We are the workshop and flight operations section of a border guard service, and we maintain our own aircraft. Two-person crews working from vans need an unarmed, unmanned fixed-wing observation and mapping aircraft that takes off and lands vertically.

1. Forty aircraft a year, in the middle price range. Cost matters, but so does quick repair from spare parts.
2. It carries our existing camera ball: 120 mm diameter, 1.5 kg, four M4 holes on an 80 mm circle, 7.4 V supply, Ethernet picture. The camera needs a free view straight down and level to both sides. A further 1 kg of instruments must be possible, and may shorten the flight.
3. With the camera alone, at least 2.5 hours in the air at 80 km/h or faster.
4. At least 4 minutes of hover in each flight, in a steady wind of 8 m/s. Where there is a paved or mown strip, it should also take off and land rolling.
5. Span at most 4 m, length at most 2.8 m, mass at most 28 kg ready to fly.
6. It comes apart with hand tools into sections no larger than 1.9 m by 1.5 m. Two people make it ready to fly in 20 minutes.
7. It withstands 3.5 g in flight, and a landing at three times its weight shared by the main wheels.
8. It works in light rain and dust from -10 to 40 °C, and stands in grass 100 mm high.
9. One action from outside cuts the power for vertical flight. If propulsion fails, controls and radio last 30 minutes. Any fuel is kept apart from the electrics. Position lights are red to port and green to starboard.
10. The maker is a light-aircraft and drone builder with machining, sheet metal, welding, woodwork, plastic printing and electronics assembly, and with outside suppliers for laminating, moulding, casting, forging, extrusion and coating.

## Design

**Hovering for minutes, cruising for hours**

At 28 kg the aircraft weighs 275 N, so four lift rotors carry 69 N each. Hover takes about 5 kW, but only for minutes. Cruise lasts hours. With a lift-to-drag ratio of 8 and a propeller efficiency of 0.65, 25 m/s takes 275/8 × 25/0.65 = 1.3 kW.

Tilting the lift rotors for cruise would save one propeller. But 1.3 kW for 2.5 hours is 3.3 kWh, or some 22 kg of lithium packs at 0.15 kWh/kg. I therefore separate the two jobs. Four fixed electric rotors lift, and a 50 cm³ petrol engine with a 3 l tank (2.2 kg of fuel) cruises. The rotors are dead weight in cruise, but nothing has to tilt.

The wing spans 3.5 m and has about 1 m² of area. At a lift coefficient of 1.3 it stalls near 19 m/s at 28 kg, so I plan to cruise at 25 m/s (90 km/h).

**Keeping propellers, camera and tail out of each other's way**

The camera hangs under the front of the pod and the engine pushes from behind, so neither propeller nor exhaust is in front of the lens. The tail then has to pass the propeller. Two tubes 704 mm apart leave about 124 mm between tube and blade tip.

The alternative is to carry the tail on the lift booms, which are 1,160 mm apart. At the same 39° slope each panel of the inverted V would grow from 453 to 746 mm, and the booms would have to run on past the rear rotors. Separate tubes keep the panels short and the tail's loads out of the booms. They cross about 90 mm above the rear rotor discs, which costs a little lift.

The rotors hang under the booms, so their wake leaves without striking the boom. The controllers sit in the inflow, which cools them. The price is a front rotor only 0.28 m above the ground.

**Lift drives and booms**

Each 584 mm rotor gives about 100 N at 2.9 N m, against a motor peak of 3 N m. Scaled down to 69 N, hover takes 2.0 N m, just the motor's continuous rating. That leaves no continuous margin for wind and control, so the motors' heating must be tested over a full hover, and stronger ones fitted if they overheat. Total thrust is 1.45 times the weight at 28 kg.

Each boom is a 25.4 mm square 6061 tube with a 1.2 mm wall, under a printed fairing. A rotor load of 105 N acts 480 mm from the nearest wing bolt, which is 50 N m. At the section drilled for the bolt's sleeve this gives 82 MPa. Turned sleeves let the two M6 bolts be tightened without crushing the tube.

Two 12S packs of 5 Ah feed the rotors. At the estimated 24.9 kg they give 93 A and last 10/93 h = 6.5 minutes from full to empty. At 28 kg it is about 5.4 minutes.

**A wing that comes off but does not rattle**

Tubes carry the bending and the skins carry only air load and twist. At 3.5 g and 28 kg, half the lift is 480 N at 0.74 m, or 356 N m. That puts 391 MPa in the 28.6 × 1.7 mm main spar, before the relief from the weight of wing and booms. 7075-T6 yields at roughly 460 to 500 MPa.

Each outer wing is bonded to a 25.4 mm joiner that slides 250 mm into the spar. The joiner is ground to 25.3 mm and the spar honed to 25.4 mm over the last 150 mm, because the joiner as drawn is larger than the spar's drawn bore of 25.2 mm. The joiner sees about 136 N m at the seam, or 235 MPa. Where it ends, the outer spar takes 200 N × 384 mm = 77 N m, or 249 MPa. One M4 bolt locks each wing, and a 6 mm pin behind the spar takes the twist.

**Shells for forty aircraft a year**

The outside is 25 different shapes. Carbon laminate would be lighter and stiffer, but each shape needs its own mould for 40 to 160 pieces a year, and ribs and servo pockets must then be bonded in. I choose sintered PA12, which needs no tooling and brings ribs, cable bridges and hinge seats with it. Seams keep every print under 600 mm.

PA12 is soft, so the 1.1 mm wing skins need stringers and closely spaced ribs against buckling. Prints also vary in length, so the wing's lock bolt passes a slot with 3 mm of float and the tubes set its place. Frames and shelves are flat, so they are laser-cut birch plywood, 4 to 6 mm thick.

**Control surfaces and steering**

An aileron has 0.031 m² behind its hinge. Full dynamic pressure at 30 m/s (551 Pa), acting 30 mm behind the hinge, gives 0.51 N m. A ruddervator needs 0.29 N m. The servos give 1.5 N m continuously through equal 22 mm arms. Hinges are 3 mm stainless rods, drawn out for service.

The nose wheel carries a tenth of the weight. With a grip of 0.8 and 22 mm of trail it needs 0.5 N m to steer, against the servo's 2 N m.

**Landing gear**

One bent strip of 6.35 mm 7075 carries both main wheels. Three times 275 N is 412 N a wheel, acting 174 mm outside the bolts. That is 72 N m, or 274 MPa at the bolt holes. The axles lie 100 mm behind the spar, which by the weight estimate gives a tip-back angle of 15°. The tail's lower fins touch the ground first, at about 12°.

**Power, fuel and heat**

Each lift pack runs through its own pole of one plug on the pod's side, so pulling that plug kills all four rotors. The engine's generator feeds the avionics and keeps a 10 Ah battery charged. At 10 A that battery is empty in an hour, and I count on 45 minutes.

A printed bulkhead with sealed grommets parts tank from batteries, and both bays drain. Plywood alone would not hold back an engine fire for long, so the firewall is 5 mm plywood with a 1 mm stainless steel face bonded on toward the engine. The steel adds about 0.2 kg. Both hatches close on foam tape; the boards still have to be varnished. Radio and regulator have their own fans, because their bay has no draught.

Power and signal wires run through the wing and the servo leads through the tail tubes. Keyed plugs part at the booms, outer wings and tail.

**Building and servicing it**

Gear plate, main gear and tank cradles go on the open centre pod first, then the looms are tied in. Battery shelf, pod top, tank, engine, centre wing and front pod follow. Tail, booms and outer wings are finished on the bench, plugged and fitted. Propellers go on last, after the stop circuit is tested. The lift packs come out upward through their own hatch, which has six screws. The tank slides out aft once the firewall is off with its engine.

**Check against the brief**

- Volume: suited to forty a year. Price: not costed; parts and labour must be priced before release.
- Repair: outer wings, booms, tail and wheels unbolt and can be swapped. Pod and centre wing are bonded, so a repair method for them has to be worked out.
- Camera: interface met, view down and level sideways free. The nose leg hides a narrow strip ahead, and to the sides the front rotors come into view from about 4° above level.
- Extra 1 kg: not yet met. It can replace as much fuel, but at the camera it moves the balance some 40 mm ahead of the rotors' centre, so the front motors need about 7% more torque. At 28 kg that is 2.1 N m, above their continuous 2 N m. The instruments therefore need a fixing nearer the rotors' centre.
- Endurance: about 3 hours estimated at 0.55 kg/kWh; to be tested.
- Hover: not met. The packs last 5.4 minutes to empty at 28 kg, or 4.3 minutes with a fifth kept back to spare the cells. That is too close to 4 to count on, so it must be tested with cold packs, and bigger packs fitted if it falls short. Each pack's XT90 plug then carries about 56 A, above its continuous rating of about 45 A, so a plug rated for at least 70 A continuously must replace it, a quarter above the 56 A because the current rises as the packs run down. This takes a changed power board. Its heating is to be tested. Wind is to be tested. Yaw comes only from rotor drag and is weak, so it must hover nose to wind.
- Rolling take-off: wheels and steering are provided; to be tested.
- Size: met at 3.50 m span and 2.47 m length.
- Mass: not yet shown. It is estimated at 24.9 kg fuelled. Wiring may add about 1 kg, and the open points below add more, so the finished aircraft must be weighed.
- Transport: met, but only just. The centre section with its booms takes 1.87 × 1.46 m, with the rotors turned 30° from the booms. Twenty minutes is to be tested.
- 3.5 g: met by calculation in the spars; skin buckling to be tested.
- Landing: met by calculation in the bow with both wheels down; its seat in the printed pod is to be tested. The full load on one wheel would bend the bow.
- Rain, dust and temperature: to be tested.
- Grass: met for standing, with the camera 160 mm up. The turning pusher's tips come down to 99 mm, so they just reach such grass.
- Lights: met. Rotor stop: not met while the rotors turn. The plug sits only about 0.23 m from the front port rotor's disc, so nobody should reach for it while the rotors turn. A contactor in each pack's circuit must cut them from one hand-held switch, and stay open while the plug goes in. Its place and mass, and how it stays closed if the radio link drops in flight, have to be worked out. Reserve power: 45 minutes by calculation.
- Fuel separation: not met. The bulkhead keeps spilt fuel from batteries and boards, but vapour can get round it through the wire holes in the wing roots. Signal, servo and generator wires pass through the tank bay, and the throttle servo reaches into it. The firewall's steel face still has open wire and hose holes, and the printed frame round it will melt early in a fire. The wires must pass the tank in fuel-tight tubes sealed into bulkhead, wing roots and firewall, the throttle servo needs a fuel-tight cover, and the firewall's other openings must be sealed so that hose and wires cannot chafe on the steel's edges; this costs some mass and room beside the tank.
- Tail stiffness: 35 N bends a tail tube about 32 mm, and the control surfaces have no balance weights. Flutter must be tested before fast flight.

**Open points**

The model below does not yet have these changes, and all four hold up its release:
- contactors and hand-held rotor stop
- tank bay wiring, servo cover and sealing of the firewall's openings
- larger pack plugs
- fixing for the extra 1 kg

design.py (build123d, millimetres) builds the pieces and their assembly, and ends with product, the parts list, where each made piece names the folder of its shop programs. Its other words: bodies: what moves as one, the first standing still; joins: how the copies of a body hold; joints: a tree, each at 0 in the pose drawn; loops: pins that close a linkage; rolls: how it runs on the floor; order: each copy with the way it comes from, and how far; show: about six seconds of the product at work; along: threaded on before the wire is fixed; yearly: how many are made in a year; spec: the ratings, loads, sizes and flows of such a product; drives: what moves each axis; tools: tool points with their payload; balances: it walks, flies, swims or balances; harnesses: wires and cables with their ends, holds and runs, cut to length. Part 1 of 4:

FILE: design.py
"""Unarmed fixed-wing VTOL observation aircraft: pod with pusher engine, two lift booms, inverted-V tail, tricycle gear.

x to port, y aft from the main spar, z up from the tyres.
"""

import math
from bisect import bisect
from collections import defaultdict
from contextlib import contextmanager
from functools import cache
from itertools import accumulate

from build123d import *


CUT = Mode.SUBTRACT
HERE = Location()
PORT, STARBOARD, FORE, AFT, UP, DOWN = (1, 0, 0), (-1, 0, 0), (0, -1, 0), (0, 1, 0), (0, 0, 1), (0, 0, -1)
SIDES = {1: "Port", -1: "Starboard"}


def frame(origin, x_dir, z_dir):
    return Location(Plane(origin, x_dir, z_dir))


def grid(dx, dy, y=0):
    """The four corners of a rectangle on the centreline."""
    return [(i * dx / 2, y + j * dy / 2) for j in (-1, 1) for i in (1, -1)]


def ring(d):
    """Four holes on a pitch circle."""
    return grid(d / math.sqrt(2), d / math.sqrt(2))


# ---------------------------------------------------------------- sizes
BOND = 0.1  # glue line
SLIDE = 0.4  # play of a tube in a sintered bore
PLY, THIN_PLY = 6, 4
CLEAR = {3: 3.4, 4: 4.5, 5: 5.5, 6: 6.6}  # clearance holes
CROSS_HOLE = 4.2  # for M4 through tubes

# Wing. Places along the chord are shares of it; the aerofoil is NACA 3413
SPAR_Z = 426
WING = Pos(0, 0, SPAR_Z)
ROOT_CHORD, TIP_CHORD, THICK, CAMBER, SKIN = 330, 228, 0.13, 0.03, 1.1
SPAR_AT, WEB_AT, HINGE_AT, REAR_CELL = 0.30, 0.72, 0.77, (0.727, 0.94)
ROOT_X, BREAK_X, MID_X, TIP_X = 168, 640, 890, 1440  # seams
# Root fairing: x, chord, trailing edge, fullness of the underside
FAIRING = [(0, 378, 241, 1), (28, 378, 241, 1), (56, 378, 241, 1), (84, 372, 240, 1.55), (112, 356, 236, 1.9), (140, 336, 231, 1.3), (ROOT_X, ROOT_CHORD, 231, 1)]
# Tip, bend and winglet: x, y, z, chord, thickness, camber, roll
TIP = [(TIP_X, 0, 0, TIP_CHORD, THICK, CAMBER, 0), (1532, 3, 1, 212, 0.125, CAMBER, 0), (1624, 15, 4, 183, 0.12, CAMBER, 2), (1715, 40, 10, 138, 0.11, 0.02, 5)]
TIP_BEND = [TIP[-1], (1726, 44, 14, 134, 0.11, 0.02, 32), (1735, 48, 22, 130, 0.11, 0.01, 60), (1738, 53, 34, 126, 0.11, 0.01, 87)]
WINGLET = [TIP_BEND[-1], (1748, 166, 228, 66, 0.11, 0.01, 87)]
WINGLET_CAP = [WINGLET[-1], (1748.4, 173, 236, 59, 0.1, 0.01, 87), (1748.7, 186, 242, 40, 0.07, 0.01, 87)]
LIGHT = frame((1462, -46, -12), PORT, DOWN)
# Spars as tube diameter and wall, and their ends
MAIN_SPAR, JOINER, OUTER_SPAR, REAR_SPAR = (28.575, 1.7), (25.4, 1.4), (22.225, 0.9), (12.7, 0.9)
SPAR_BORE, SPAR_SEAT, JOINER_FIT, JOINER_RELIEF = 25.4, 150, 25.3, 24.8  # honed and ground where they slide together
JOINER_GRIP, OUTER_SPAR_X, REAR_SPAR_X, REAR_SPAR_AT = 250, (790, 1430), 337, (115, -1)
LOCK_X, LOCK_GRIP, LOCK_FLOAT, PIN_Y = 430, 34, 3, 92
RIB_X = {"Joiner rib": (BREAK_X, PLY), "Inner rib": (760, THIN_PLY), "Middle rib": (MID_X - PLY / 2, PLY), "Tip rib": (TIP_X - PLY / 2, PLY)}
POWER_WAY, POWER_ENTRY, SIGNAL_WAY, POWER_WAY_D, WAY_D = (-36, -2), (-73, -6), (34, 0), 25, 22  # cable ways before and behind the spar
STRINGER, STRINGERS, LOWER_STRINGERS = (1, 8), (-52, -18, 18, 50, 80, 110), (-18, 50, 96)
CENTRE_RIBS, OUTER_RIBS, RIB_T = (250, 505), (985, 1080, 1250, 1335), 1.2

# Pod: y, half width, bottom, top, fullness above and below, height of the widest line
POD = ((-955, 0, 313, 313, 2, 2, 313), (-915, 33, 282, 346, 2, 2, 313), (-860, 51, 266, 364, 2, 2.1, 312), (-760, 73, 250, 389, 2, 2.2, 312),
       (-600, 99, 238, 417, 2, 2.4, 314), (-450, 113, 234, 431, 2, 2.6, 316), (-300, 121, 232, 439, 2, 3, 318), (-120, 122, 232, 450, 2.2, 3.4, 322),
       (0, 122, 237, 456, 2.8, 3.6, 326), (80, 119, 247, 449, 3, 3.6, 328), (166, 108, 262, 423, 3, 3.2, 330), (345, 0, 328, 328, 2, 2, 328))
COWL = ((0, 120, 240, 410, 4, 3.6, 330), (166, 108, 262, 409, 4, 3.2, 330), (250, 80, 280, 396, 2.8, 2.6, 329), (325, 38, 297, 360, 2, 2, 328), (350, 0, 328, 328, 2, 2, 328))
BLISTER = ((-205, 0, 240, 240, 2, 2, 240), (-150, 27, 204, 252, 2, 3, 240), (-110, 26, 206, 252, 2, 3, 240), (-66, 0, 240, 240, 2, 2, 240))
WALL, HATCH_WALL, LAP = 1.8, 1.4, 12
NOSE_Y, JOINT_Y, FIREWALL_Y, COWL_END, JOINT_Z = -815, -335, 166, 325, 366  # seams
HATCH = [(46, -725), (70, -560), (80, -400), (82, -200), (60, -122), (60, -56)]  # half of the plan of both hatches, which part at the pod's joint
HATCH_SCREWS = [(42, -700), (65, -540), (73, -365), (74, -305), (71, -190), (36, -63.5)]
HATCH_LEDGE, SEAL_T, SEAL_FREE = 9, 1.4, 2  # the seal as squeezed and as sold
NOSE_SCREWS = (20, 90, 160)  # degrees round the section
FLOOR_Z, SHELF_Z, FLOOR_HALF, BULKHEAD_Y = 270, 306, 86, -56  # undersides of the floors; tank bulkhead
FLOOR_WEBS, KEEL_X, WELL_WEBS = (-318, -232), 79, ((-586, 256), (-362, 280))  # they close the belly into a box
BULKHEAD_T, GROMMET_D, GROMMET_X, GROMMET_Z = 2, 17, 102, (346, 308)
DRAINS = ((4, -275), (4, -215), (4, -160), (8, -46), (8, 114))  # diameter, y; the large ones also air the tank bay
FIREWALL_TOP, FIREWALL_INSET, FIREWALL_FACE = 406, 3, 1  # plywood and steel face together are as thick as PLY
FIREWALL_SCREWS = [(20, 398), (-20, 398), (54, 276), (-54, 276)]
COWL_SCREWS = [(48, 398), (-48, 398), (28, 276), (-28, 276)]

# Lift booms, about the middle of their tubes
BOOM_X, ROTOR_Y, BOOM_WALL = 580, 570, 1.2
BOOM_PLACE = Pos(0, 20, 364) * Rot(1.25, 0, 0)
BOOM = ((-632, 0, -16, -16, 2, 2.4, -16), (-605, 39, -46, 15, 2, 3, -15), (-570, 50, -53, 30, 2, 3.5, -14), (-530, 46, -50, 34, 2, 3.5, -11),
        (-455, 33, -32, 33, 2.6, 4, -3), (-390, 29, -28, 33, 3, 4, 0), (-280, 30, -31, 40, 3, 4, 0), (-120, 31, -32, 54, 3, 4, 0),
        (90, 31, -32, 62, 3.5, 4, 0), (210, 30, -32, 45, 3.2, 4, 0), (290, 29, -31, 34, 3.2, 4, 0), (410, 27, -23, 24, 3.5, 4, 0),
        (480, 31, -27, 21, 3, 4, -2), (535, 45, -49, 20, 2.4, 4, -9), (570, 48, -53, 18, 2.2, 4, -14), (603, 36, -48, 7, 2, 3.2, -18), (622, 0, -21, -21, 2, 2.6, -21))
BOOM_SEAMS, BOOM_BOLTS, BOOM_BOLT_SEAT = (-272, 292), (-88, 90), 64
BOOM_SPACER = (9.525, 1.5)  # takes the bolt's preload; filed to 0.1 below the washer's seat on fitting
BOOM_TUBE, BOOM_TUBE_END, SLEEVE_BODY = (25.4, 1.2), 525, 10  # square
DROP_X = 21  # the wires run this far beside the tube's axis
CONTROLLER, CONTROLLER_FINS, CONTROLLER_Y = (28, 70, 12), 8, (-325, 345)  # over the rotor discs, fins in their inflow
CONTROLLER_SCREWS, CONTROLLER_SEAT = [(0, -26), (0, 26)], 4
FAIRING_SCREWS = (55, 125)  # degrees round the section
PLUG, PLUG_LENGTH, PADDLE, PADDLE_T, MOUNT_SCREWS = BOOM_TUBE[0] - 2 * BOOM_TUBE[1] - 0.3, 46, 38, 6, (53, 83)
MOUNT_POCKET, MOUNT_POCKETS, MOUNT_FLOOR, MOUNT_BORE, MOUNT_STEP, MOUNT_THREAD = (17, 19, 4.5), (38, 68), 4, 14, 25, 13
CHEEK_T, CHEEK_Z, CHEEK_PLAY = 2, -10, 0.2  # a fairing's webs beside the motor mount
MOTOR_D, MOTOR_H, MOTOR_PCD, ROTOR_PCD, ROTOR_HUB, ROTOR_PLATE = 70, 48, 35, 20, 8, 1.9
ROTOR_ANGLES = {(1, -1): 76, (1, 1): -32, (-1, -1): 87, (-1, 1): -60}  # by side and end
# Blades: radius, chord, thickness, pitch angle
ROTOR_BLADE = [(13, 18, 0.3, 0), (50, 36, 0.14, 17), (95, 50, 0.1, 19), (145, 47, 0.09, 14), (200, 38, 0.09, 10), (250, 28, 0.09, 8), (292, 10, 0.1, 6)]
PUSHER_BLADE = [(17, 20, 0.6, 20), (50, 32, 0.25, 33), (90, 39, 0.15, 25), (130, 38, 0.12, 18), (170, 32, 0.1, 14), (205, 23, 0.1, 12), (229, 8, 0.12, 10)]

# Tail. A panel's x runs from the starboard tube up to the apex
TAIL_X, TAIL_Y, TAIL_Z, TAIL_SLOPE = 352, 1297, 423, 39
TAIL_CHORD, TAIL_THICK, TAIL_SKIN, TAIL_WEB_AT, TAIL_HINGE_AT = 190, 0.12, 1.0, 0.67, 0.72
TAIL_SPAN = TAIL_X / math.cos(math.radians(TAIL_SLOPE))
TAIL = Pos(-TAIL_X, TAIL_Y, TAIL_Z) * Rot(0, -TAIL_SLOPE, 0)
TAIL_TUBE, TAIL_TUBE_Y, TAIL_BOLT, SLEEVE_D = (23.812, 1.3), (72, 1285), 185, 28.6
SOCKET_MOUTH, SOCKET_RIB, SLEEVE_MOUTH = 240, 17, 1180
PINCH_Y, PINCH_DROP, PINCH_GRIP = 233, 17, 11  # the screw that draws the socket's slit mouth shut
TAIL_SPAR, TAIL_SPAR_Y, TAIL_SPAR_X = (11.112, 0.7), -23, (17, 432)
APEX_D, APEX_RADIUS, APEX_LEG = 9.525, 19, 60
FIN = [(5, 18, 160), (142, 74, 58), (151, 86, 34)]  # depth, y, chord

# Control surfaces and their linkages
LINK, HORN, SHORT_ARM, HORN_T, BALL_W, PUSHROD = 70, 22, 16, 3.04, 5, 50
HINGE_D, HINGE_BORE, HINGE_SEAT, FLAP_WALL, FLAP_GAP = 3, 3.3, 12, 0.9, 1
HINGE_BUSH, HINGE_LUG = (3.03, 4.5, 3), 12  # bore as fitted, outside, length; the middle lug's place beside the horn
AILERON_ROD_X, RUDDER_ROD_X, ROD_HEAD, KEEPER_Y = -268.2, -52, (5, 1.5), 4.5  # the ends by which the hinge rods are drawn
AILERON_X, AILERON_LENGTH, RUDDER_X, RUDDER_LENGTH = 908, 512, 36, 368
SERVO_MIDDLE, SERVO_LUGS, COVER_SEAT = Pos(-22, -61, 0), (-23, 23), -2.4  # a wing servo's case, from the horn
SERVO_HOLES = [(10 + x, y) for x, y in grid(48, 10)]  # standard servo: 40 x 20 case, holes 48 x 10
SERVO_ARM_Z = 18

# Landing gear
WHEEL_D, TYRE_W, RIM_D, HUB_W, COLLAR = 100, 32, 44, 26, 5
BEARING_BORE, BEARING_D, BEARING_W = 6, 15, 5  # ball bearing 696
BEARING_LAND, BALL_PCD, BALL_D = 8.9, 10, 2
SPACER_D, SPACER_BORE = 8.5, 6.1
BOW_T, BOW_Z, BOW_RADIUS, BOW_SLOPE, BOW_SHOULDER, BOW_KNEE = 6.35, 252, 40, 48, 112, 208
BOW_TOP, BOW_WAIST, BOW_EYE, AXLE_Y = (50, 100), (50, 88), 13, 100  # front and rear edges; the axles lie 15 degrees behind the centre of gravity
BOW_BOLTS = grid(110, 28, sum(BOW_TOP) / 2)
GEAR_POCKETS = ((-76, -63), (-47, 47), (63, 76))  # the gear box is solid where the gear plate ends
STEM_Y, TRAIL, LEG_D, JOURNAL_D, SPIGOT_D = -826, 22, 12.7, 11, 8
FORK_T, FORK_RADIUS, FORK_Z, FORK_W, FORK_EYE, FORK_GAP = 1.9, 2.5, 108, 24, 9, HUB_W + 2 * COLLAR
CROWN_T = 4.76  # welded on the fork along both bends; it takes the twist of the trail
BLOCK_Z, BLOCK_H, BLOCK_W, BLOCK_BACK, BLOCK_FLANGE, BLOCK_BEVEL, BARREL_D = 272, 44, 44, 14, 6, 3, 20
BLOCK_BOLTS = grid(33, 24, BLOCK_H / 2)
BUSH_D, BUSH_LENGTH, BUSH_FLANGE = 14, 12, (17, 2)
TILLER_Z, TILLER_H, TILLER_D, TILLER_EYE = 328, 9.6, 16, 9  # the tiller leaves the stem 0.4 of end play
STEERING = frame((0, STEM_Y, TILLER_Z), UP, PORT)

# Pusher drive
ENGINE_Z, MOUNT_H, PUSHER_Y, PUSHER_HUB, PUSHER_PCD, PUSHER_ANGLE = 328, 20, 341, 18, 29, 29
WASHER_T, WASHER_BORE = 4, 10.2
ENGINE = Pos(0, FIREWALL_Y + MOUNT_H, ENGINE_Z)
ENGINE_BOLTS = grid(70, 70)  # four M5 on a 70 square
CYLINDER_Y, SILENCER_AT = 62, (95, 118)
THROTTLE = frame((0, FIREWALL_Y + SERVO_ARM_Z, 370), AFT, DOWN)
TANK, TANK_Z, CRADLES, CRADLE_TABS = (168, 190, 104), 284, (-14, 110), (-45, 45)  # it slides out aft through the firewall's frame
TANK_Y, BUNG_Z = BULKHEAD_Y + BOND + TANK[1] / 2, 38
TANK_PAD = (30, FIREWALL_Y - PLY - TANK_Y - TANK[1] / 2, 20)
FUEL_WAY, GENERATOR_WAY = (55, 367), (-66, 300)

# Equipment
CAMERA_Y, CAMERA_Z, CAMERA_D, CAMERA_PCD = -513, 222, 120, 80
DAMPER_H, TRAY_T = 15, 1.52
TRAY_Z = SHELF_Z + THIN_PLY + DAMPER_H
CAMERA_DAMPERS, TRAY_DAMPERS = grid(124, 90), grid(156, 70)
BOARD_T = 1.6
CARRIER, CARRIER_HOLES, CARRIER_PLACE = (130, 84), grid(120, 74), Pos(0, -402, TRAY_Z + 8)
POWER, POWER_HOLES, POWER_PLACE = (150, 76), grid(138, 64), Pos(0, -277, FLOOR_Z + THIN_PLY + 6)
POWER_PLUGS = {"J1": (20, 20), "J2": (-20, 20), "J3": (52, -22), "J4": (30, -22), "J5": (43, 20), "J6": (57, 20), "J7": (-43, 20), "J8": (-57, 20), "J9": (-22.6, -20)}
XT90_PITCH, XT90_HOLE = 11, 6
BATTERY, BATTERY_Y, BATTERY_STRAPS, BATTERY_STOP = (48, 152, 92), -148, (-187, -109), (176, 12)
RESERVE_SIZE, RESERVE_AT = (43, 74, 43), (-74.5, BATTERY_STRAPS[0])  # four 21700 cells
REGULATOR_SIZE, REGULATOR_AT, RADIO_SIZE = (38, 60, 22), (-71, -108), (34, 62, 20)
SINK_FIN, SINK_FINS, SINK_PITCH, FAN_W, FAN_H, FAN_GUARD = (0.8, 28, 10), 10, 2.6, 25, 10, 0.5  # the regulator's and the radio's own coolers
SHELF_TIE, TRAY_TIE = (44, -610), (74, 0)
AERIAL, ALTIMETER, TANK_VENT = Pos(58, -160, 232), Pos(0, -135, 209), Pos(0, 143, 256)


# ---------------------------------------------------------------- features
def block(x0, x1, y0, y1, z0, z1, at=HERE, mode=Mode.ADD):
    with Locations(at * Pos((x0 + x1) / 2, (y0 + y1) / 2, (z0 + z1) / 2)):
        Box(abs(x1 - x0), abs(y1 - y0), abs(z1 - z0), mode=mode)


def post(d, z0, z1, at=HERE, mode=Mode.ADD, spots=((0, 0),)):
    """A boss along the z of a frame, or of each frame in a list, at each of the spots."""
    with Locations(*[place * Pos(x, y, (z0 + z1) / 2) for place in (at if isinstance(at, list) else [at]) for x, y in spots]):
        Cylinder(d / 2, abs(z1 - z0), mode=mode)


def hole(d, z0, z1, at=HERE, spots=((0, 0),)):
    post(d, z0, z1, at, CUT, spots)


def pierce(d, spots):
    """Round holes in a sketch."""
    with Locations(*spots):
        Circle(d / 2, mode=CUT)


def window(width, height, radius, spots):
    """Rounded windows in a sketch."""
    with Locations(*spots):
        RectangleRounded(width, height, radius, mode=CUT)


def station(y):
    """The frame across the aircraft at y: its y is up, its z forward."""
    return frame((0, y, 0), PORT, FORE)


def spanwise(x):
    """The frame along the chord at x: its x is aft, its y up, its z to port."""
    return frame((x, 0, 0), AFT, PORT)


def turned(profile):
    """A solid of revolution about z from (diameter, z) corners."""
    with BuildPart() as piece:
        with BuildSketch(Plane.XZ):
            Polygon(*[(d / 2, z) for d, z in profile], align=None)
        revolve(axis=Axis.Z)
    return piece.part


def tube(size, length, bolts=()):
    """A round tube along z, with M4 cross holes along y."""
    with BuildPart() as piece:
        with BuildSketch():
            Circle(size[0] / 2)
            Circle(size[0] / 2 - size[1], mode=CUT)
        extrude(amount=length)
        for z in bolts:
            hole(CROSS_HOLE, -size[0], size[0], Pos(0, 0, z) * station(0))
    return piece.part


def case(width, length, height, radius=2):
    """A bought unit's rounded case, standing on z = 0."""
    with BuildPart() as piece:
        block(-width / 2, width / 2, -length / 2, length / 2, 0, height)
        fillet(piece.edges() if radius > 2 else piece.edges().filter_by(Axis.Z), radius)
    return piece.part


def other_hand(part):
    with BuildPart() as piece:
        add(part)
        mirror(about=Plane.YZ, mode=Mode.REPLACE)
    return piece.part


# ---------------------------------------------------------------- lofted bodies
def sweep_angle(rows, y):
    """A measure of length that spreads out near both ends, so that noses come out round."""
    return math.acos(max(-1, min(1, 1 - 2 * (y - rows[0][0]) / (rows[-1][0] - rows[0][0]))))


def row_at(rows, y):
    """The sizes at y, on curves that pass through the rows and never overshoot them."""
    knots, here = [sweep_angle(rows, r[0]) for r in rows], sweep_angle(rows, y)
    rates = [[(v - u) / (t1 - t0) for u, v in zip(a, b)] for a, b, t0, t1 in zip(rows, rows[1:], knots, knots[1:])]
    slopes = [rates[0], *([2 * p * q / (p + q) if p * q > 0 else 0 for p, q in zip(a, b)] for a, b in zip(rates, rates[1:])), rates[-1]]
    k = min(bisect(knots, here), len(rows) - 1) - 1
    h = knots[k + 1] - knots[k]
    t = (here - knots[k]) / h
    return [(1 + 2 * t) * (1 - t) ** 2 * a + t * (1 - t) ** 2 * h * p + t * t * (3 - 2 * t) * b + t * t * (t - 1) * h * q
            for a, b, p, q in zip(rows[k], rows[k + 1], slopes[k], slopes[k + 1])][1:]


def skin_point(sizes, degrees):
    half, bottom, top, above, below, mid = sizes
    c, s = round(math.cos(math.radians(degrees)), 12), round(math.sin(math.radians(degrees)), 12)
    high, power = (top - mid, 2 / above) if s > 0 else (bottom - mid, 2 / below)
    return half * math.copysign(abs(c) ** power, c), mid + high * abs(s) ** power


def outline(rows, y, inset=0.0):
    """The section at y, flat in XY, that far inside the skin."""
    sizes, before, after = (row_at(rows, y + d) for d in (0, -0.1, 0.1))
    for i, way in enumerate((-1, 1, -1)):
        sizes[i] += way * inset * math.hypot(1, (after[i] - before[i]) / 0.2)
    edges = []
    for start, way in ((0, 1), (180, -1)):
        fine = [Vector(skin_point(sizes, start + k / 2)) for k in range(361)]
        run = [0, *accumulate((b - a).length for a, b in zip(fine, fine[1:]))]
        step = run[-1] / 12
        spots = [(bisect(run, k * step) - 1, k * step) for k in range(1, 12)]
        points = [fine[0], *(fine[i] + (fine[i + 1] - fine[i]) * ((s - run[i]) / (run[i + 1] - run[i])) for i, s in spots), fine[-1]]
        edges.append(Edge.make_spline(points, [Vector(0, way * step), Vector(0, -way * step)], parameters=list(range(13)), scale=False))
    return Wire(edges)


@cache
def hull(rows, y0, y1, inset=0.0):
    """The smooth body through the rows from y0 to y1, that far inside the skin."""
    fine = [y0 + (y1 - y0) * (1 - math.cos(math.pi * k / 400)) / 2 for k in range(401)]
    run = [0, *accumulate(math.hypot(b - a, row_at(rows, b)[0] - row_at(rows, a)[0]) for a, b in zip(fine, fine[1:]))]
    count = min(max(3, round(run[-1] / 10)), 32)
    places = [fine[bisect(run, run[-1] * k / count) - 1] for k in range(count)] + [y1]
    return Solid.make_loft([station(y) * outline(rows, y, inset) for y in places])


def on_pod(y, degrees, rows=POD):
    """A frame on the pod's or a boom's skin, its z pointing out."""
    def point(y, degrees):
        x, z = skin_point(row_at(rows, y), degrees)
        return Vector(x, y, z)
    along = point(y + 1, degrees) - point(y - 1, degrees)
    return frame(point(y, degrees), along, along.cross(point(y, degrees + 1) - point(y, degrees - 1)))


def on_top(x, y):
    sizes = row_at(POD, y)
    return on_pod(y, math.degrees(math.acos(math.copysign(abs(x / sizes[0]) ** (sizes[3] / 2), x))))


HATCH_SEATS = [on_top(side * x, y) for x, y in HATCH_SCREWS for side in SIDES]
NOSE_SEATS = [on_pod(NOSE_Y - LAP / 2, degrees) for degrees in NOSE_SCREWS]
ARMING_SEAT, SWITCH_SEAT, FILLER_SEAT = on_pod(-303, 12), on_pod(-225, -4), on_pod(20, 178)
FAIRING_SEATS = {way: [on_pod(seam + way * LAP / 2, degrees, BOOM) for degrees in FAIRING_SCREWS] for way, seam in zip((-1, 1), BOOM_SEAMS)}
UPPER_TIES, LOWER_TIES, POWER_TIE = ((-270, 35), (-140, 11)), ((-180, 3), (-25, -4), (75, -4)), (-165, 33)  # tie bridges: y, degrees


def tie_seat(side, y, degrees):
    return on_pod(y, 90 - side * (90 - degrees)) * Pos(0, 0, -WALL)


# ---------------------------------------------------------------- aerofoils
def mean_line(u, camber):
    def height(u):
        return camber * (1 - ((u - 0.4) / (0.4 if u < 0.4 else 0.6)) ** 2)
    return height(u) - height(SPAR_AT)


def half_depth(u, chord, thick):
    # The trailing edge keeps 1.1
    return 5 * thick * chord * (0.2969 * math.sqrt(u) - 0.126 * u - 0.3516 * u ** 2 + 0.2843 * u ** 3 - 0.1036 * u ** 4) + 0.55 * u


def foil(chord, thick=THICK, camber=CAMBER, inset=0.0, cell=(0, 1), belly=1.0):
    """A NACA section about its spar, or a cell of it that far inside the skin."""
    def point(s):
        u = s * s
        return Vector((u - SPAR_AT) * chord, mean_line(u, camber) * chord + half_depth(u, chord, thick) * (1 if s > 0 else -1 - (belly - 1) * math.tanh(5 * u)))

    def curve(s0, s1, count):
        steps = [s0 + (s1 - s0) * k / count for k in range(count + 1)]
        points = [point(s) + (point(s + 1e-4) - point(s - 1e-4)).normalized().cross(Vector(UP)) * inset for s in steps]
        return Edge.make_spline(points, parameters=list(range(count + 1)))

    front, back = (math.sqrt(u) for u in cell)
    skins = [curve(back, front, 5), curve(-front, -back, 5)] if front else [curve(back, -back, 24)]
    return Wire([*skins, *(Edge.make_line(a @ 1, b @ 0) for a, b in zip(skins, skins[::-1]))])


def chord_at(x):
    return ROOT_CHORD + (TIP_CHORD - ROOT_CHORD) * max(0, x - BREAK_X) / (TIP_X - BREAK_X)


def wing_body(x0, x1, inset=0.0, cell=(0, 1)):
    return Solid.make_loft([spanwise(x) * foil(chord_at(x), inset=inset, cell=cell) for x in (x0, x1)], ruled=True)


def tail_body(x0, x1, inset=0.0, cell=(0, 1)):
    return Solid.make_loft([spanwise(x) * foil(TAIL_CHORD, TAIL_THICK, 0, inset, cell) for x in (x0, x1)], ruled=True)


def tip_body(rows, inset=0.0, cell=(0, 1)):
    return Solid.make_loft([Pos(x, y, z) * Rot(0, -roll, 0) * spanwise(0) * foil(chord, thick, camber, inset, cell) for x, y, z, chord, thick, camber, roll in rows])


def fairing_body(inset=0.0, cell=(0, 1)):
    rows = [(-x, *rest) for x, *rest in FAIRING[:0:-1]] + FAIRING
    return Solid.make_loft([Pos(0, edge - (1 - SPAR_AT) * chord, SPAR_Z) * spanwise(x) * foil(chord, THICK * ROOT_CHORD / chord, CAMBER, inset, cell, belly) for x, chord, edge, belly in rows])


def hinge_point(x):
    return Vector(x, (HINGE_AT - SPAR_AT) * chord_at(x), mean_line(HINGE_AT, CAMBER) * chord_at(x))


def flap_end(chord, thick, camber, hinge):
    """Nose radius, length and drop of a control surface's section."""
    return half_depth(hinge, chord, thick), (1 - hinge) * chord, (mean_line(1, camber) - mean_line(hinge, camber)) * chord


# A hinge's frame has x along it and y aft; a linkage's lies at the horn and leans with the lower skin
AILERON = Pos(hinge_point(AILERON_X)) * frame((0, 0, 0), hinge_point(TIP_X) - hinge_point(MID_X), (hinge_point(TIP_X) - hinge_point(MID_X)).cross(Vector(AFT)))
AILERON_ENDS = [flap_end(chord_at(x), THICK, CAMBER, HINGE_AT) for x in (AILERON_X, AILERON_X + AILERON_LENGTH)]
AILERON_LINK = AILERON * Pos(AILERON_LENGTH / 2, 0, 0) * Rot(3, 0, 0)
RUDDER = Pos(RUDDER_X, (TAIL_HINGE_AT - SPAR_AT) * TAIL_CHORD, 0)
RUDDER_ENDS = [flap_end(TAIL_CHORD, TAIL_THICK, 0, TAIL_HINGE_AT)] * 2
RUDDER_LINK = RUDDER * Pos(RUDDER_LENGTH / 2, 0, 0) * Rot(1.8, 0, 0)


# ---------------------------------------------------------------- pod
@cache
def hatch_prism(grow):
    with BuildPart() as prism:
        with BuildSketch(Plane.XY.offset(345)) as plan:
            Polygon(*HATCH, *[(-x, y) for x, y in HATCH[::-1]], align=None)
            corners = plan.vertices().group_by(Axis.Y)
            for row, radius in zip(corners, (24, 900, 900, 120, 120, 14)):
                fillet(plan.vertices().filter_by_position(Axis.Y, row[0].Y - 0.01, row[0].Y + 0.01), radius)
            offset(amount=grow)
        extrude(amount=130)
    return prism.part


def pod_body(inset=0.0):
    return hull(POD, NOSE_Y, FIREWALL_Y, inset)


def firewall_face(inset, top):
    with BuildSketch() as face:
        add(Face(outline(POD, FIREWALL_Y, inset)))
        with Locations((0, top)):
            Rectangle(300, 100, align=(Align.CENTER, Align.MIN), mode=CUT)
    return face.sketch


def spar_holes(x0, x1, at=HERE, power=POWER_WAY):
    """The main spar's seat and both cable ways through a printed rib."""
    hole(MAIN_SPAR[0] + SLIDE, x0, x1, at * spanwise(0))
    hole(POWER_WAY_D, x0, x1, at * spanwise(0), [power])
    hole(WAY_D, x0, x1, at * spanwise(0), [SIGNAL_WAY])


def tie_bridge():
    with BuildPart() as bridge:
        block(-5, 5, -2.5, 2.5, -4, 0.8)
        block(-2.5, 2.5, -3, 3, -2.2, 1, mode=CUT)
    return bridge.part


@cache
def pod_shell():
    """The pod from the nose seam to the firewall, before it is parted. Its inside is"""
    scoop = on_pod(HATCH[-1][1] + 8, 90)
    with BuildPart() as ledge:
        add(hatch_prism(3))
        add(pod_body(HATCH_WALL + SEAL_T + WALL), mode=CUT)
    with BuildPart() as rails:
        block(-130, 130, -740, JOINT_Y - 2 * LAP, SHELF_Z - 2.5, SHELF_Z)
        add(pod_body(12), mode=CUT)
    with BuildPart() as room:
        add(pod_body(WALL))
        block(-150, 150, NOSE_Y + 3, FIREWALL_Y - 2 * PLY, 200, 500, mode=Mode.INTERSECT)
        add(fairing_body(WALL + 0.4, (0, WEB_AT - 0.01)))
        add(hull(BLISTER, -195, -76, WALL))
        add(ledge.part, mode=CUT)
        add(rails.part, mode=CUT)
        for side in SIDES:  # root ribs
            block(side * 112, side * 116, -140, 150, 378, 460, mode=CUT)
        for y in FLOOR_WEBS:
            block(-130, 130, y - 1, y + 1, 225, FLOOR_Z, mode=CUT)
        for x in (KEEL_X, -KEEL_X):
            block(x - 1, x + 1, FLOOR_WEBS[0], BULKHEAD_Y, 225, FLOOR_Z, mode=CUT)
        # The tank bulkhead shuts the fuel off from the electrics; its ledges carry the floors
        block(-130, 130, BULKHEAD_Y - BULKHEAD_T, BULKHEAD_Y, 225, 400, mode=CUT)
        block(-116, 116, BULKHEAD_Y - BULKHEAD_T, BULKHEAD_Y, 400, 460, mode=CUT)
        block(-KEEL_X, KEEL_X, BULKHEAD_Y - 7, BULKHEAD_Y + 5, FLOOR_Z - 2.5, FLOOR_Z, mode=CUT)
        hole(24, -7, 2, scoop)
        for y, top in WELL_WEBS:
            block(-130, 130, y - 1.5, y + 1.5, 225, top, mode=CUT)
        block(-130, 130, BOW_TOP[0] - 4, BOW_TOP[1] + 4, 225, FLOOR_Z, mode=CUT)  # gear box
    with BuildPart() as shell:
        add(pod_body())
        add(fairing_body())
        add(hull(BLISTER, -204, -67))
        add(room.part, mode=CUT)
        add(fairing_body(SKIN + 0.3, (0.74, 0.93)), mode=CUT)
        # Hatch seat
        with BuildPart(mode=CUT):
            add(hatch_prism(0.2))
            add(pod_body(HATCH_WALL + SEAL_T), mode=CUT)
        add(hatch_prism(-HATCH_LEDGE), mode=CUT)
        hole(20, -5.2, 2, scoop)  # lets a finger under the hatch's edge
        post(10, -9, -3.4, HATCH_SEATS)
        with Locations(HATCH_SEATS):
            add(turned([(0, -10), (4, -10), (4, -3.2), (7.6, -3.2), (7.6, 1), (0, 1)]), mode=CUT)
        # Wing roots
        for x in (ROOT_X - PLY / 2, -ROOT_X - PLY / 2):
            add(WING * wing_body(x, x + PLY, SKIN, (0, WEB_AT)), mode=CUT)
        for side in SIDES:
            spar_holes(side * 100, side * 120, WING, POWER_ENTRY)
        hole(REAR_SPAR[0] + SLIDE, -120, 120, WING * spanwise(0), [REAR_SPAR_AT])
        # Firewall seat
        extrude(station(FIREWALL_Y + 1) * firewall_face(FIREWALL_INSET - 0.3, FIREWALL_TOP + 0.3), PLY + 1, FORE, mode=CUT)
        with BuildSketch(station(FIREWALL_Y)):
            add(firewall_face(11, FIREWALL_TOP - 15))
            pierce(14, FIREWALL_SCREWS[2:])
            pierce(13, COWL_SCREWS[2:])
        extrude(amount=2 * PLY + 1, dir=FORE, mode=CUT)
        hole(5, PLY - 1, 2 * PLY + 1, station(FIREWALL_Y), FIREWALL_SCREWS + COWL_SCREWS)
        # Main gear seat, pocketed between its bolts
        block(-130, 130, BOW_TOP[0] - 0.5, BOW_TOP[1] + 0.5, 220, BOW_Z, mode=CUT)
        for x0, x1 in GEAR_POCKETS:
            block(x0, x1, BOW_TOP[0] - 1, BOW_TOP[1] + 1, BOW_Z + (3 if x0 == -x1 else 9), FLOOR_Z + 1, mode=CUT)
        hole(CLEAR[5], 240, FLOOR_Z + 1, spots=BOW_BOLTS)
        # Camera well, altimeter window, aerial, tank vent, cable ways under the floor
        hole(CAMERA_D + 12, 200, 290, Pos(0, CAMERA_Y))
        post(30, -3.5, 0, ALTIMETER)
        hole(20 + 2 * BOND, -9, 3, ALTIMETER)
        post(18, 0, 8, AERIAL)
        hole(6.6, -1, 9, AERIAL)
        post(12, 0, 7, TANK_VENT)
        hole(5 + 2 * BOND, -1, 8, TANK_VENT)
        hole(16, 0, 100, station(FLOOR_WEBS[1] + 5), [(0, 252)])
        hole(GROMMET_D, -1, BULKHEAD_T + 1, station(BULKHEAD_Y), [(side * GROMMET_X, z) for side in SIDES for z in GROMMET_Z])
        for d, y in DRAINS:
            hole(d, 200, 262, Pos(0, y))
        with BuildSketch(Plane.YZ):
            with Locations((AERIAL.position.Y - 3, FLOOR_Z)):
                RectangleRounded(76, 45, 8)
        extrude(amount=KEEL_X + 2, both=True, mode=CUT)
        # Flat pads, 3 thick, for the arming socket, the ignition switch and the filler valve
        for seat, pad, bore in ((ARMING_SEAT, 38, 26.2), (SWITCH_SEAT, 20, 6.2), (FILLER_SEAT, 22, 10.2)):
            post(pad, -2.6, 0.4, seat)
            hole(pad - 4, -8, -2.6, seat)
            hole(bore, -8, 1, seat)
        with Locations([tie_seat(side, *where) for side in SIDES for where in (*UPPER_TIES, *LOWER_TIES, POWER_TIE)]):
            add(tie_bridge())
    return shell.part


def make_nose_cone():
    tip, height = POD[0][0], POD[0][2]
    with BuildPart() as cone:
        add(hull(POD, tip + 0.8, NOSE_Y))
        add(hull(POD, tip + 10, NOSE_Y + 1, WALL), mode=CUT)
        hole(5 + 2 * BOND, -12, 1, station(tip), [(0, height)])  # pitot tube
        with BuildSketch(Plane.XY.offset(245)):
            SlotCenterPoint((0, NOSE_Y), (0, STEM_Y), LEG_D + 3)
        extrude(amount=30, mode=CUT)
        hole(CLEAR[3], -4, 1, NOSE_SEATS)
        hole(6.4, -0.3, 2, NOSE_SEATS)
    return cone.part


def make_front_pod():
    with BuildPart() as pod:
        add(pod_shell())
        split(bisect_by=Plane(station(JOINT_Y)), keep=Keep.TOP)
        add(hull(POD, NOSE_Y - LAP, NOSE_Y + 1, WALL + BOND))
        extrude(station(NOSE_Y + 4) * Face(outline(POD, NOSE_Y - LAP, 2 * WALL)), LAP + 5, FORE, mode=CUT)
        block(-10, 10, NOSE_Y - LAP - 1, NOSE_Y, 245, 280, mode=CUT)
        post(9, -8, -3, NOSE_SEATS)
        hole(4, -9, 0, NOSE_SEATS)
    return pod.part


@cache
def rear_shell():
    """The pod behind its front joint, with the spigot, ring frame and doubler of that joint."""
    with BuildPart() as spigot:
        for y0, y1, outer, inner in ((JOINT_Y - LAP, JOINT_Y + 1, WALL + BOND, 2 * WALL), (JOINT_Y, JOINT_Y + LAP, WALL / 2, 11)):
            with BuildPart():
                add(hull(POD, y0, y1, outer))
                add(hull(POD, y0 - 1, y1 + 1, inner), mode=CUT)
        add(hull(POD, JOINT_Y + 3, JOINT_Y + LAP + 1, 2 * WALL), mode=CUT)
        add(hatch_prism(6), mode=CUT)
    with BuildPart() as shell:
        add(pod_shell())
        split(bisect_by=Plane(station(JOINT_Y)), keep=Keep.BOTTOM)
        add(spigot.part)
    return shell.part


def make_centre_pod():
    face = BULKHEAD_Y - BULKHEAD_T
    with BuildPart() as lips:  # the pod top is bonded over them
        for inset, top in ((WALL / 2, JOINT_Z - 0.5), (WALL + BOND, JOINT_Z + 10)):
            with BuildPart():
                block(-130, 130, JOINT_Y + LAP + 0.5, FIREWALL_Y - 2 * PLY - 1, JOINT_Z - 3.5, top)
                add(pod_body(inset), mode=Mode.INTERSECT)
        add(pod_body(WALL + 2), mode=CUT)
    with BuildPart() as pod:
        add(rear_shell())
        split(bisect_by=Plane.XY.offset(JOINT_Z), keep=Keep.BOTTOM)
        add(lips.part)
        # The bulkhead's halves lap likewise
        block(-110, 110, face - WALL, face + 1, JOINT_Z - 3.5, JOINT_Z - 0.5)
        block(-114, 114, face - WALL, face - BOND, JOINT_Z - 3.5, JOINT_Z + 8)
    return pod.part


def make_pod_top():
    with BuildPart() as slots:  # the centre pod's lips pass the bulkhead here
        block(-130, 130, BULKHEAD_Y - BULKHEAD_T - 1, BULKHEAD_Y + 1, JOINT_Z - 1, JOINT_Z + 10 + BOND)
        add(pod_body(WALL + BOND / 2), mode=Mode.INTERSECT)
        block(-112, 112, BULKHEAD_Y - LAP, BULKHEAD_Y + LAP, JOINT_Z - LAP, JOINT_Z + LAP, mode=CUT)
    with BuildPart() as top:
        add(rear_shell())
        split(bisect_by=Plane.XY.offset(JOINT_Z), keep=Keep.TOP)
        add(slots.part, mode=CUT)
    return top.part


@cache
def hatch_skin():
    """Both hatches before they are parted."""
    with BuildPart() as ribs:  # they keep the edges on the seal
        add(hatch_prism(-HATCH_LEDGE - 1))
        add(hatch_prism(-HATCH_LEDGE - 2.2), mode=CUT)
        add(pod_body(8), mode=CUT)
        hole(20, -30, 30, [Pos(seat.position) for seat in HATCH_SEATS])
        block(-90, 90, JOINT_Y - 5, JOINT_Y + 30, 340, 480, mode=CUT)
    with BuildPart() as hatch:
        add(hatch_prism(-0.2))
        add(pod_body(HATCH_WALL), mode=CUT)
        add(ribs.part)
        add(pod_body(), mode=Mode.INTERSECT)
        post(7, -3.2, -1, HATCH_SEATS)
        hole(CLEAR[3], -4, 1, HATCH_SEATS)
        hole(6.2, -0.3, 2, HATCH_SEATS)
    return hatch.part


def make_hatch():
    with BuildPart() as sill:  # the battery hatch seals on it
        for y0, y1, outer in ((JOINT_Y - 3, JOINT_Y - 0.4, HATCH_WALL / 2), (JOINT_Y - 3, JOINT_Y + HATCH_LEDGE, HATCH_WALL + SEAL_T)):
            with BuildPart():
                block(-90, 90, y0, y1, 345, 475)
                add(pod_body(outer), mode=Mode.INTERSECT)
        add(hatch_prism(-HATCH_LEDGE - 0.4), mode=Mode.INTERSECT)
        add(pod_body(HATCH_WALL + SEAL_T + WALL), mode=CUT)
    with BuildPart() as hatch:
        add(hatch_skin())
        split(bisect_by=Plane(station(JOINT_Y - 0.2)), keep=Keep.TOP)
        add(sill.part)
    return hatch.part


def make_battery_hatch():
    with BuildPart() as hatch:
        add(hatch_skin())
        split(bisect_by=Plane(station(JOINT_Y + 0.2)), keep=Keep.BOTTOM)
    return hatch.part


def seal_tape(y0, y1):
    """The foam under the hatches' edges and across the sill, from y0 to y1."""
    with BuildPart() as opening:
        add(hatch_prism(0.5 - HATCH_LEDGE))
        block(-90, 90, JOINT_Y, JOINT_Y + HATCH_LEDGE - 0.5, 340, 480, mode=CUT)
    with BuildPart() as seal:
        add(hatch_prism(-0.5))
        add(opening.part, mode=CUT)
        block(-90, 90, y0, y1, 340, 480, mode=Mode.INTERSECT)
        add(pod_body(HATCH_WALL), mode=Mode.INTERSECT)
        add(pod_body(HATCH_WALL + SEAL_FREE), mode=CUT)
        hole(7.6, -4, 1, HATCH_SEATS)
    return seal.part


def make_hatch_seal():
    return seal_tape(NOSE_Y, JOINT_Y)


def make_battery_hatch_seal():
    return seal_tape(JOINT_Y + 0.2, 0)


def make_cowl():
    with BuildPart() as room:
        add(hull(COWL, FIREWALL_Y - 1, COWL_END + 1, HATCH_WALL))
        for x, z in COWL_SCREWS:  # lugs
            block(x - 6, x + 6, FIREWALL_Y - 2, FIREWALL_Y + 3, z - math.copysign(6, z - ENGINE_Z), z + math.copysign(30, z - ENGINE_Z), mode=CUT)
    with BuildPart() as cowl:
        add(hull(COWL, FIREWALL_Y, COWL_END))
        add(room.part, mode=CUT)
        with BuildSketch(Plane.YZ):  # cooling inlets, which clear the cylinders
            SlotCenterPoint((FIREWALL_Y, ENGINE_Z), (ENGINE.position.Y + CYLINDER_Y - 2, ENGINE_Z), 80)
        extrude(amount=130, both=True, mode=CUT)
        hole(CLEAR[4], -4, 1, station(FIREWALL_Y), COWL_SCREWS)
        hole(9, -140, -3, station(FIREWALL_Y), COWL_SCREWS)
    return cowl.part


def servo_cutout(at):
    """The opening and the holes for a standard servo, in a sketch."""
    with Locations(at):
        window(40.6, 20.6, 0.5, [(10, 0)])
        pierce(3.2, SERVO_HOLES)


def make_nose_bulkhead():
    with BuildPart() as bulkhead:
        with BuildSketch():
            add(Face(outline(POD, NOSE_Y + 3, WALL + BOND)))
            pierce(CLEAR[4], [(x, BLOCK_Z + z) for x, z in BLOCK_BOLTS])
            window(24, 20, 5, [(-SHORT_ARM, TILLER_Z + 2)])
            pierce(14, [(16, 345)])  # pitot and static hoses
        extrude(amount=PLY, dir=UP)
    return bulkhead.part


def firewall_sheet(thickness):
    with BuildPart() as firewall:
        with BuildSketch():
            add(firewall_face(FIREWALL_INSET, FIREWALL_TOP))
            pierce(CLEAR[4], FIREWALL_SCREWS + COWL_SCREWS)
            pierce(CLEAR[5], [(x, ENGINE_Z + z) for x, z in ENGINE_BOLTS])
            pierce(9, [FUEL_WAY])
            pierce(14, [GENERATOR_WAY])
            pierce(13, [(77, 373)])  # ignition lead
            servo_cutout(Pos(-LINK, THROTTLE.position.Z) * Rot(0, 0, -90))
        extrude(amount=thickness, dir=UP)
    return firewall.part


def make_firewall():
    return firewall_sheet(PLY - FIREWALL_FACE)


def make_firewall_face():
    return firewall_sheet(FIREWALL_FACE)


def make_tank_cradle():
    sill = TANK_Z - FLOOR_Z - PLY
    with BuildPart() as cradle:
        with BuildSketch():
            with Locations((0, sill + TANK[2] / 2)):
                RectangleRounded(TANK[0] + 2 * sill, TANK[2] + 2 * sill, 24)
            with Locations(*[(x, 0) for x in CRADLE_TABS]):
                Rectangle(30, PLY, align=(Align.CENTER, Align.MAX))
            window(TANK[0] + SLIDE, TANK[2] + SLIDE, 20, [(0, sill + (TANK[2] + SLIDE) / 2)])
        extrude(amount=PLY)
    return cradle.part


def make_front_shelf():
    edge = [(row_at(POD, y)[0] - 4, y) for y in (-790, -680, -570, -460, JOINT_Y - LAP - 3)]
    with BuildPart() as shelf:
        with BuildSketch():
            with BuildLine():
                Spline(*edge)
                mirror(about=Plane.YZ)
                for x, y in (edge[0], edge[-1]):
                    Line((-x, y), (x, y))
            make_face()
            pierce(CAMERA_D + 8, [(0, CAMERA_Y)])
            pierce(CLEAR[3], [(x, CAMERA_Y + y) for x, y in CAMERA_DAMPERS] + [(x, CARRIER_PLACE.position.Y + y) for x, y in TRAY_DAMPERS])
            window(110, 56, 12, [(0, CARRIER_PLACE.position.Y)])
            window(3, 6, 1, [(side * SHELF_TIE[0] + x, SHELF_TIE[1]) for side in SIDES for x in (-4, 4)])
            servo_cutout(Pos(0, STEM_Y + LINK) * Rot(0, 0, 90))
        extrude(amount=THIN_PLY, dir=UP)
    return shelf.part


def make_battery_shelf():
    front, back = JOINT_Y + 6, BULKHEAD_Y - BULKHEAD_T - BOND
    with BuildPart() as shelf:
        with BuildSketch():
            with Locations((0, (front + back) / 2)):
                RectangleRounded(2 * FLOOR_HALF + 8, back - front, 6)
            pierce(CLEAR[3], [(x, POWER_PLACE.position.Y + y) for x, y in POWER_HOLES])
            window(100, 44, 10, [(0, POWER_PLACE.position.Y)])
            window(56, 44, 10, [(0, sum(BATTERY_STRAPS) / 2)])
            window(4, 22, 1, [(side * (BATTERY[0] + 1), y) for side in SIDES for y in BATTERY_STRAPS])
            window(7, 22, 1, [(RESERVE_AT[0] + RESERVE_SIZE[0] / 2 + 2.5, RESERVE_AT[1])])
        extrude(amount=THIN_PLY)
    return shelf.part


def make_battery_stop():
    with BuildPart() as stop:
        with BuildSketch():
            RectangleRounded(*BATTERY_STOP, 3)
        extrude(amount=PLY)
    return stop.part


def make_gear_plate():
    front, back = BULKHEAD_Y + BOND, 122
    with BuildPart() as plate:
        with BuildSketch():
            with Locations((0, (front + back) / 2)):
                RectangleRounded(2 * FLOOR_HALF - 4, back - front, 14)
            pierce(CLEAR[6], BOW_BOLTS)  # barrels of the M5 tee nuts
            window(130, 38, 10, [(0, 20)])
            window(130, 18, 8, [(0, -35)])
            window(70, 30, 10, [(0, sum(BOW_TOP) / 2)])
            with Locations(*[(x, y) for x in CRADLE_TABS for y in CRADLES]):
                Rectangle(30 + 2 * BOND, PLY + 2 * BOND, mode=CUT)
        extrude(amount=PLY)
    return plate.part


def make_camera_mount():
    with BuildPart() as mount:
        with BuildSketch():
            RectangleRounded(138, 104, 7)
            pierce(CLEAR[3], CAMERA_DAMPERS)
            pierce(CLEAR[4], ring(CAMERA_PCD))
            pierce(56, [(0, 0)])
            window(18, 56, 6, [(-50, 0), (50, 0)])
        extrude(amount=TRAY_T)
    return mount.part


def make_avionics_tray():
    with BuildPart() as tray:
        with BuildSketch():
            RectangleRounded(170, 92, 7)
            pierce(CLEAR[3], TRAY_DAMPERS)
            pierce(4.2, CARRIER_HOLES)
            window(44, 60, 8, [(-27, 0), (27, 0)])
            window(3, 6, 1, [(TRAY_TIE[0] + x, TRAY_TIE[1]) for x in (-4, 4)])
        extrude(amount=TRAY_T)
    return tray.part


def bare_board(size, holes, more=()):
    with BuildPart() as board:
        with BuildSketch():
            RectangleRounded(*size, 3)
            pierce(3.2, holes)
            for d, spots in more:
                pierce(d, spots)
        extrude(amount=BOARD_T)
    return board.part


def make_carrier_board():
    return bare_board(CARRIER, CARRIER_HOLES)


def make_power_board():
    def pads(refs, pitch):
        return [Vector(POWER_PLUGS[ref]) + Vector(pitch) * side / 2 for ref in refs for side in SIDES]

    sockets = pads(("J1", "J2"), (XT90_PITCH, 0)) + pads(("J5", "J6", "J7", "J8"), (0, XT90_PITCH))
    return bare_board(POWER, POWER_HOLES, [(4.4, pads(("J3", "J4"), (0, 14))), (XT90_HOLE, sockets)])


# ---------------------------------------------------------------- wing
def lock_slot(at):
    """A slot for an M4 cross bolt, its head and its nut: the tubes place the bolt, whatever the length of the prints."""
    for width, z0, z1 in ((CLEAR[4], -30, 30), (8, LOCK_GRIP / 2, 30), (7.3, -30, -LOCK_GRIP / 2)):
        with BuildSketch(at * Pos(0, 0, z0)) as slot:
            SlotCenterToCenter(LOCK_FLOAT + (z1 < 0), width)
        extrude(slot.sketch, z1 - z0, mode=CUT)


def stringer_edge(x, y, face=1):
    """The height of a stringer's free edge under the upper (1) or over the lower (-1) skin."""
    chord = chord_at(x)
    u = SPAR_AT + y / chord
    return mean_line(u, CAMBER) * chord + face * (half_depth(u, chord, THICK) - SKIN - STRINGER[1])


def stringers(x0, x1, places, face=1):
    """Leaves spanwise stringers standing in a hollow."""
    for y in places:
        with BuildSketch(station(y)) as blade:
            Polygon(*[(x0, stringer_edge(x0, y, face)), (x1, stringer_edge(x1, y, face)), (x1, 30 * face), (x0, 30 * face)][::face], align=None)
        extrude(blade.sketch, STRINGER[0] / 2, both=True, mode=CUT)

@cache
def make_port_centre_panel():
    boom = WING.inverse() * Pos(BOOM_X, 0, 0) * BOOM_PLACE
    axis = Pos(TAIL_X, 0, TAIL_Z - SPAR_Z)
    socket, pinch = axis * frame((0, 0, 0), PORT, AFT), axis * Pos(0, PINCH_Y, -PINCH_DROP)
    bolts, seat, bore = [(0, y) for y in BOOM_BOLTS], TAIL_TUBE_Y[0], TAIL_TUBE[0] + SLIDE
    with BuildPart() as room:
        add(wing_body(ROOT_X, BREAK_X, SKIN, (0, WEB_AT)))
        for x, half in ((TAIL_X - SOCKET_RIB, 1.5), (TAIL_X + SOCKET_RIB, 1.5), (LOCK_X, 1), (BOOM_X, 3), *((x, RIB_T / 2) for x in CENTRE_RIBS)):  # ribs
            block(x - half, x + half, -110, 150, -30, 30, mode=CUT)
        for places, face in ((STRINGERS, 1), (LOWER_STRINGERS, -1)):
            stringers(ROOT_X + PLY / 2 + 0.3, BREAK_X - PLY - 0.3, places, face)
        for x, half in ((TAIL_X, SOCKET_RIB), (LOCK_X, 11)):  # collars that are bonded round the spar
            hole(MAIN_SPAR[0] + 5, x - half, x + half, spanwise(0))
        hole(13 + LOCK_FLOAT, -30, 30, Pos(LOCK_X, 0))
        hole(18, 20, 90, boom, bolts)
        add(wing_body(ROOT_X, BREAK_X, SKIN, REAR_CELL))
        block(TAIL_X - 2, TAIL_X + 2, seat - 2, 240, -30, 30, mode=CUT)
        block(-3, 1, -6, 6, -30, 30, Pos(hinge_point(BREAK_X)), CUT)  # keeps the aileron's hinge rod in
    with BuildPart() as panel:
        add(wing_body(ROOT_X, BREAK_X))
        add(room.part, mode=CUT)
        spar_holes(ROOT_X, BREAK_X)
        for x in CENTRE_RIBS:
            hole(20, x - 1, x + 1, spanwise(0), [(65, 0)])
        lock_slot(Pos(LOCK_X, 0))
        # Tail tube socket: a taper centres the tube's end, and the slit mouth is clamped on it
        add(socket * turned([(0, seat - 3), (SLEEVE_D, seat - 3), (SLEEVE_D, SOCKET_MOUTH - 1), (SLEEVE_D - 1.5, SOCKET_MOUTH), (0, SOCKET_MOUTH)]))
        post(11, -LOCK_GRIP / 2, LOCK_GRIP / 2, axis * Pos(0, TAIL_BOLT))
        block(-PINCH_GRIP / 2, PINCH_GRIP / 2, -5, 5, -4.5, 5, pinch)
        add(socket * turned([(0, seat - 4), (21, seat - 4), (21, seat), (TAIL_TUBE[0], seat), (bore, seat + 12), (bore, SOCKET_MOUTH - 0.5), (bore + 1, SOCKET_MOUTH), (0, SOCKET_MOUTH)]), mode=CUT)
        block(-1, 1, -28, 10, -6, 8, pinch, CUT)
        hole(CLEAR[3], -PINCH_GRIP / 2, PINCH_GRIP / 2, pinch * spanwise(0))
        hole(CLEAR[4], -30, 30, Pos(TAIL_X, TAIL_BOLT))
        hole(REAR_SPAR[0] + SLIDE, ROOT_X, REAR_SPAR_X, spanwise(0), [REAR_SPAR_AT])
        # Boom bolts and wire drops
        hole(BOOM_SPACER[0] + SLIDE, 20, 90, boom, bolts)
        hole(13, BOOM_BOLT_SEAT, 90, boom, bolts)
        with BuildSketch(Plane.XY.offset(-30)):
            with Locations(*[(BOOM_X - DROP_X + 2, y) for y, _ in (POWER_WAY, SIGNAL_WAY)]):
                RectangleRounded(20, 24, 7)
        extrude(amount=20, mode=CUT)
    return panel.part


@cache
def make_port_inner_skin():
    guides = [AILERON * Pos(x, 0, 0) for x in (AILERON_ROD_X + 14, MID_X - AILERON_X - 8)]  # they lead the hinge rod in from the root
    with BuildPart() as room:
        for cell in ((0, WEB_AT), REAR_CELL):
            add(wing_body(BREAK_X, MID_X, SKIN, cell))
        stringers(BREAK_X + PLY + 0.3, MID_X, STRINGERS)
        for guide in guides:
            block(0, 5, -7, 7, -30, 30, guide, CUT)
    with BuildPart() as skin:
        add(wing_body(BREAK_X, MID_X))
        add(room.part, mode=CUT)
        with Locations([guide * spanwise(0) for guide in guides]):
            add(turned([(0, -0.5), (11, -0.5), (HINGE_BORE, 3.5), (HINGE_BORE, 6), (0, 6)]), mode=CUT)
    return skin.part


def servo_box(link):
    """Leaves the walls of a servo pocket standing in a hollow."""
    block(-19.5, 26, -30, 30, -30, 8.8, link * SERVO_MIDDLE, CUT)
    block(-32, -19, -10, 10, -30, 8.8, link * SERVO_MIDDLE, CUT)


def flap_bay(hinge, link, length, ends, rod_x):
    """Cuts the cove for a control surface, the seats of its hinge rod and the pocket of its servo."""
    lug = length / 2 + HINGE_LUG
    with BuildPart() as bay:
        for x, (radius, _, _) in zip((-FLAP_GAP, length + FLAP_GAP), ends):
            with BuildSketch(spanwise(x)):
                Circle(radius + FLAP_GAP)
                with Locations((-0.65 * radius - FLAP_GAP, 0)):
                    Rectangle(100, 50, align=(Align.MIN, Align.CENTER))
        loft(ruled=True)
        hole(8, lug - 3, lug + 3, spanwise(0))
        block(lug - 3, lug + 3, -20, 0, -4, 4, mode=CUT)
        post(HINGE_BORE, rod_x - 1, length + HINGE_SEAT + 0.5, spanwise(0))
        post(HINGE_BUSH[1] + BOND, lug - 3, lug - 3 + HINGE_BUSH[2], spanwise(0))
    add(hinge * bay.part, mode=CUT)
    pocket = link * SERVO_MIDDLE
    block(-16.4, 16.4, -18.4, 18.4, -30, 7.8, pocket, CUT)
    block(-5.4, 5.4, -27.6, 27.6, -30, 1.25, pocket, CUT)
    block(-17.8, 17.8, -28.3, 28.3, -30, -7.5, pocket, CUT)
    block(-6, 2, -LINK - 14, -LINK + 14, -30, 6.5, link, CUT)
    hole(2.3, 0, 7.8, pocket, [(0, y) for y in SERVO_LUGS])
    # The servo goes in with its lead plugged
    block(-29, -16, -7, 7, -30, 7, pocket, CUT)
    block(-30.8, -16, -8.8, 8.8, -30, -7.5, pocket, CUT)
    hole(12.5, -34, -28, pocket * spanwise(0))


@cache
def make_port_outer_skin():
    ribs = [*((x, RIB_T) for x in OUTER_RIBS), (OUTER_SPAR_X[1] - 8, 3)]
    with BuildPart() as room:
        add(wing_body(MID_X, TIP_X, SKIN, (0, WEB_AT)))
        servo_box(AILERON_LINK)
        for x, thickness in ribs:
            block(x, x + thickness, -100, 130, -30, 30, mode=CUT)
        stringers(MID_X + PLY / 2 + 0.3, ribs[-1][0], STRINGERS[:-1])
    with BuildPart() as skin:
        add(wing_body(MID_X, TIP_X))
        add(room.part, mode=CUT)
        for x, thickness in ribs:
            hole(OUTER_SPAR[0] + SLIDE, x, x + thickness, spanwise(0))
            hole(15, x, x + thickness, spanwise(0), [POWER_WAY, (28, 0), (62, 0)])
        flap_bay(AILERON, AILERON_LINK, AILERON_LENGTH, AILERON_ENDS, MID_X - AILERON_X)
    return skin.part


@cache
def make_port_winglet():
    with BuildPart() as tip:
        for rows in (TIP, TIP_BEND, WINGLET, WINGLET_CAP):
            add(tip_body(rows))
        add(tip_body(TIP, SKIN, (0, WEB_AT)), mode=CUT)
        add(tip_body(TIP, SKIN, (0.73, 0.9)), mode=CUT)
        for rows in (TIP_BEND, WINGLET):
            add(tip_body(rows, SKIN + 0.1, (0.08, 0.7)), mode=CUT)
        post(14, -5, 4, LIGHT)
        hole(8 + 2 * BOND, -6, 5, LIGHT)
    return tip.part


def flap(length, ends):
    """A hollow control surface about its hinge, notched for the horn and the middle hinge lug."""
    middle = length / 2

    def body(wall, reach):
        with BuildPart() as wedge:
            for x, (radius, tail, drop) in zip((0, length), ends):
                nose, edge = radius - wall, radius + (0.55 - radius) * reach - wall
                with BuildSketch(spanwise(x)):
                    with BuildLine():
                        ThreePointArc((0, nose), (-nose, 0), (0, -nose))
                        Polyline((0, -nose), (tail * reach, drop * reach - edge), (tail * reach, drop * reach + edge), (0, nose))
                    make_face()
            loft(ruled=True)
        return wedge.part

    with BuildPart() as room:
        add(body(FLAP_WALL, 0.8))
        for x0, x1 in ((-1, 4), (middle - 6, middle + 19), (length - 4, length + 1)):
            block(x0, x1, -20, 90, -20, 20, mode=CUT)
    with BuildPart() as surface:
        add(body(0, 1))
        add(room.part, mode=CUT)
        hole(HINGE_BORE, -1, length + 1, spanwise(0))
        hole(4.5, -1, length + 1, spanwise(0), [(20, 20 * ends[0][2] / ends[0][1])])  # lets the powder out
        block(middle - HORN_T - BOND, middle + BOND, -20, 15, -20, 20, mode=CUT)
        block(middle + HINGE_LUG - 3.3, middle + HINGE_LUG + 3.3, -20, 5, -20, 20, mode=CUT)
    return surface.part


def make_port_aileron():
    return flap(AILERON_LENGTH, AILERON_ENDS)


def make_starboard_centre_panel():
    return other_hand(make_port_centre_panel())


def make_starboard_inner_skin():
    return other_hand(make_port_inner_skin())


def make_starboard_outer_skin():
    return other_hand(make_port_outer_skin())


def make_starboard_winglet():
    return other_hand(make_port_winglet())


def make_starboard_aileron():
    return other_hand(make_port_aileron())


def rib(x, thickness, holes, notches=()):
    """A plywood rib that fills the wing's front cell."""
    with BuildPart() as piece:
        with BuildSketch():
            add(Face(foil(chord_at(x + thickness), inset=SKIN + BOND, cell=(0, WEB_AT - 0.001))))
            for d, spot in holes:
                pierce(d, [spot])
            for y in notches:
                with Locations((y, stringer_edge(x + thickness, y) - 0.5)):
                    Rectangle(STRINGER[0] + 0.8, 12, align=(Align.CENTER, Align.MIN), mode=CUT)
        extrude(amount=thickness, dir=UP)
    return piece.part
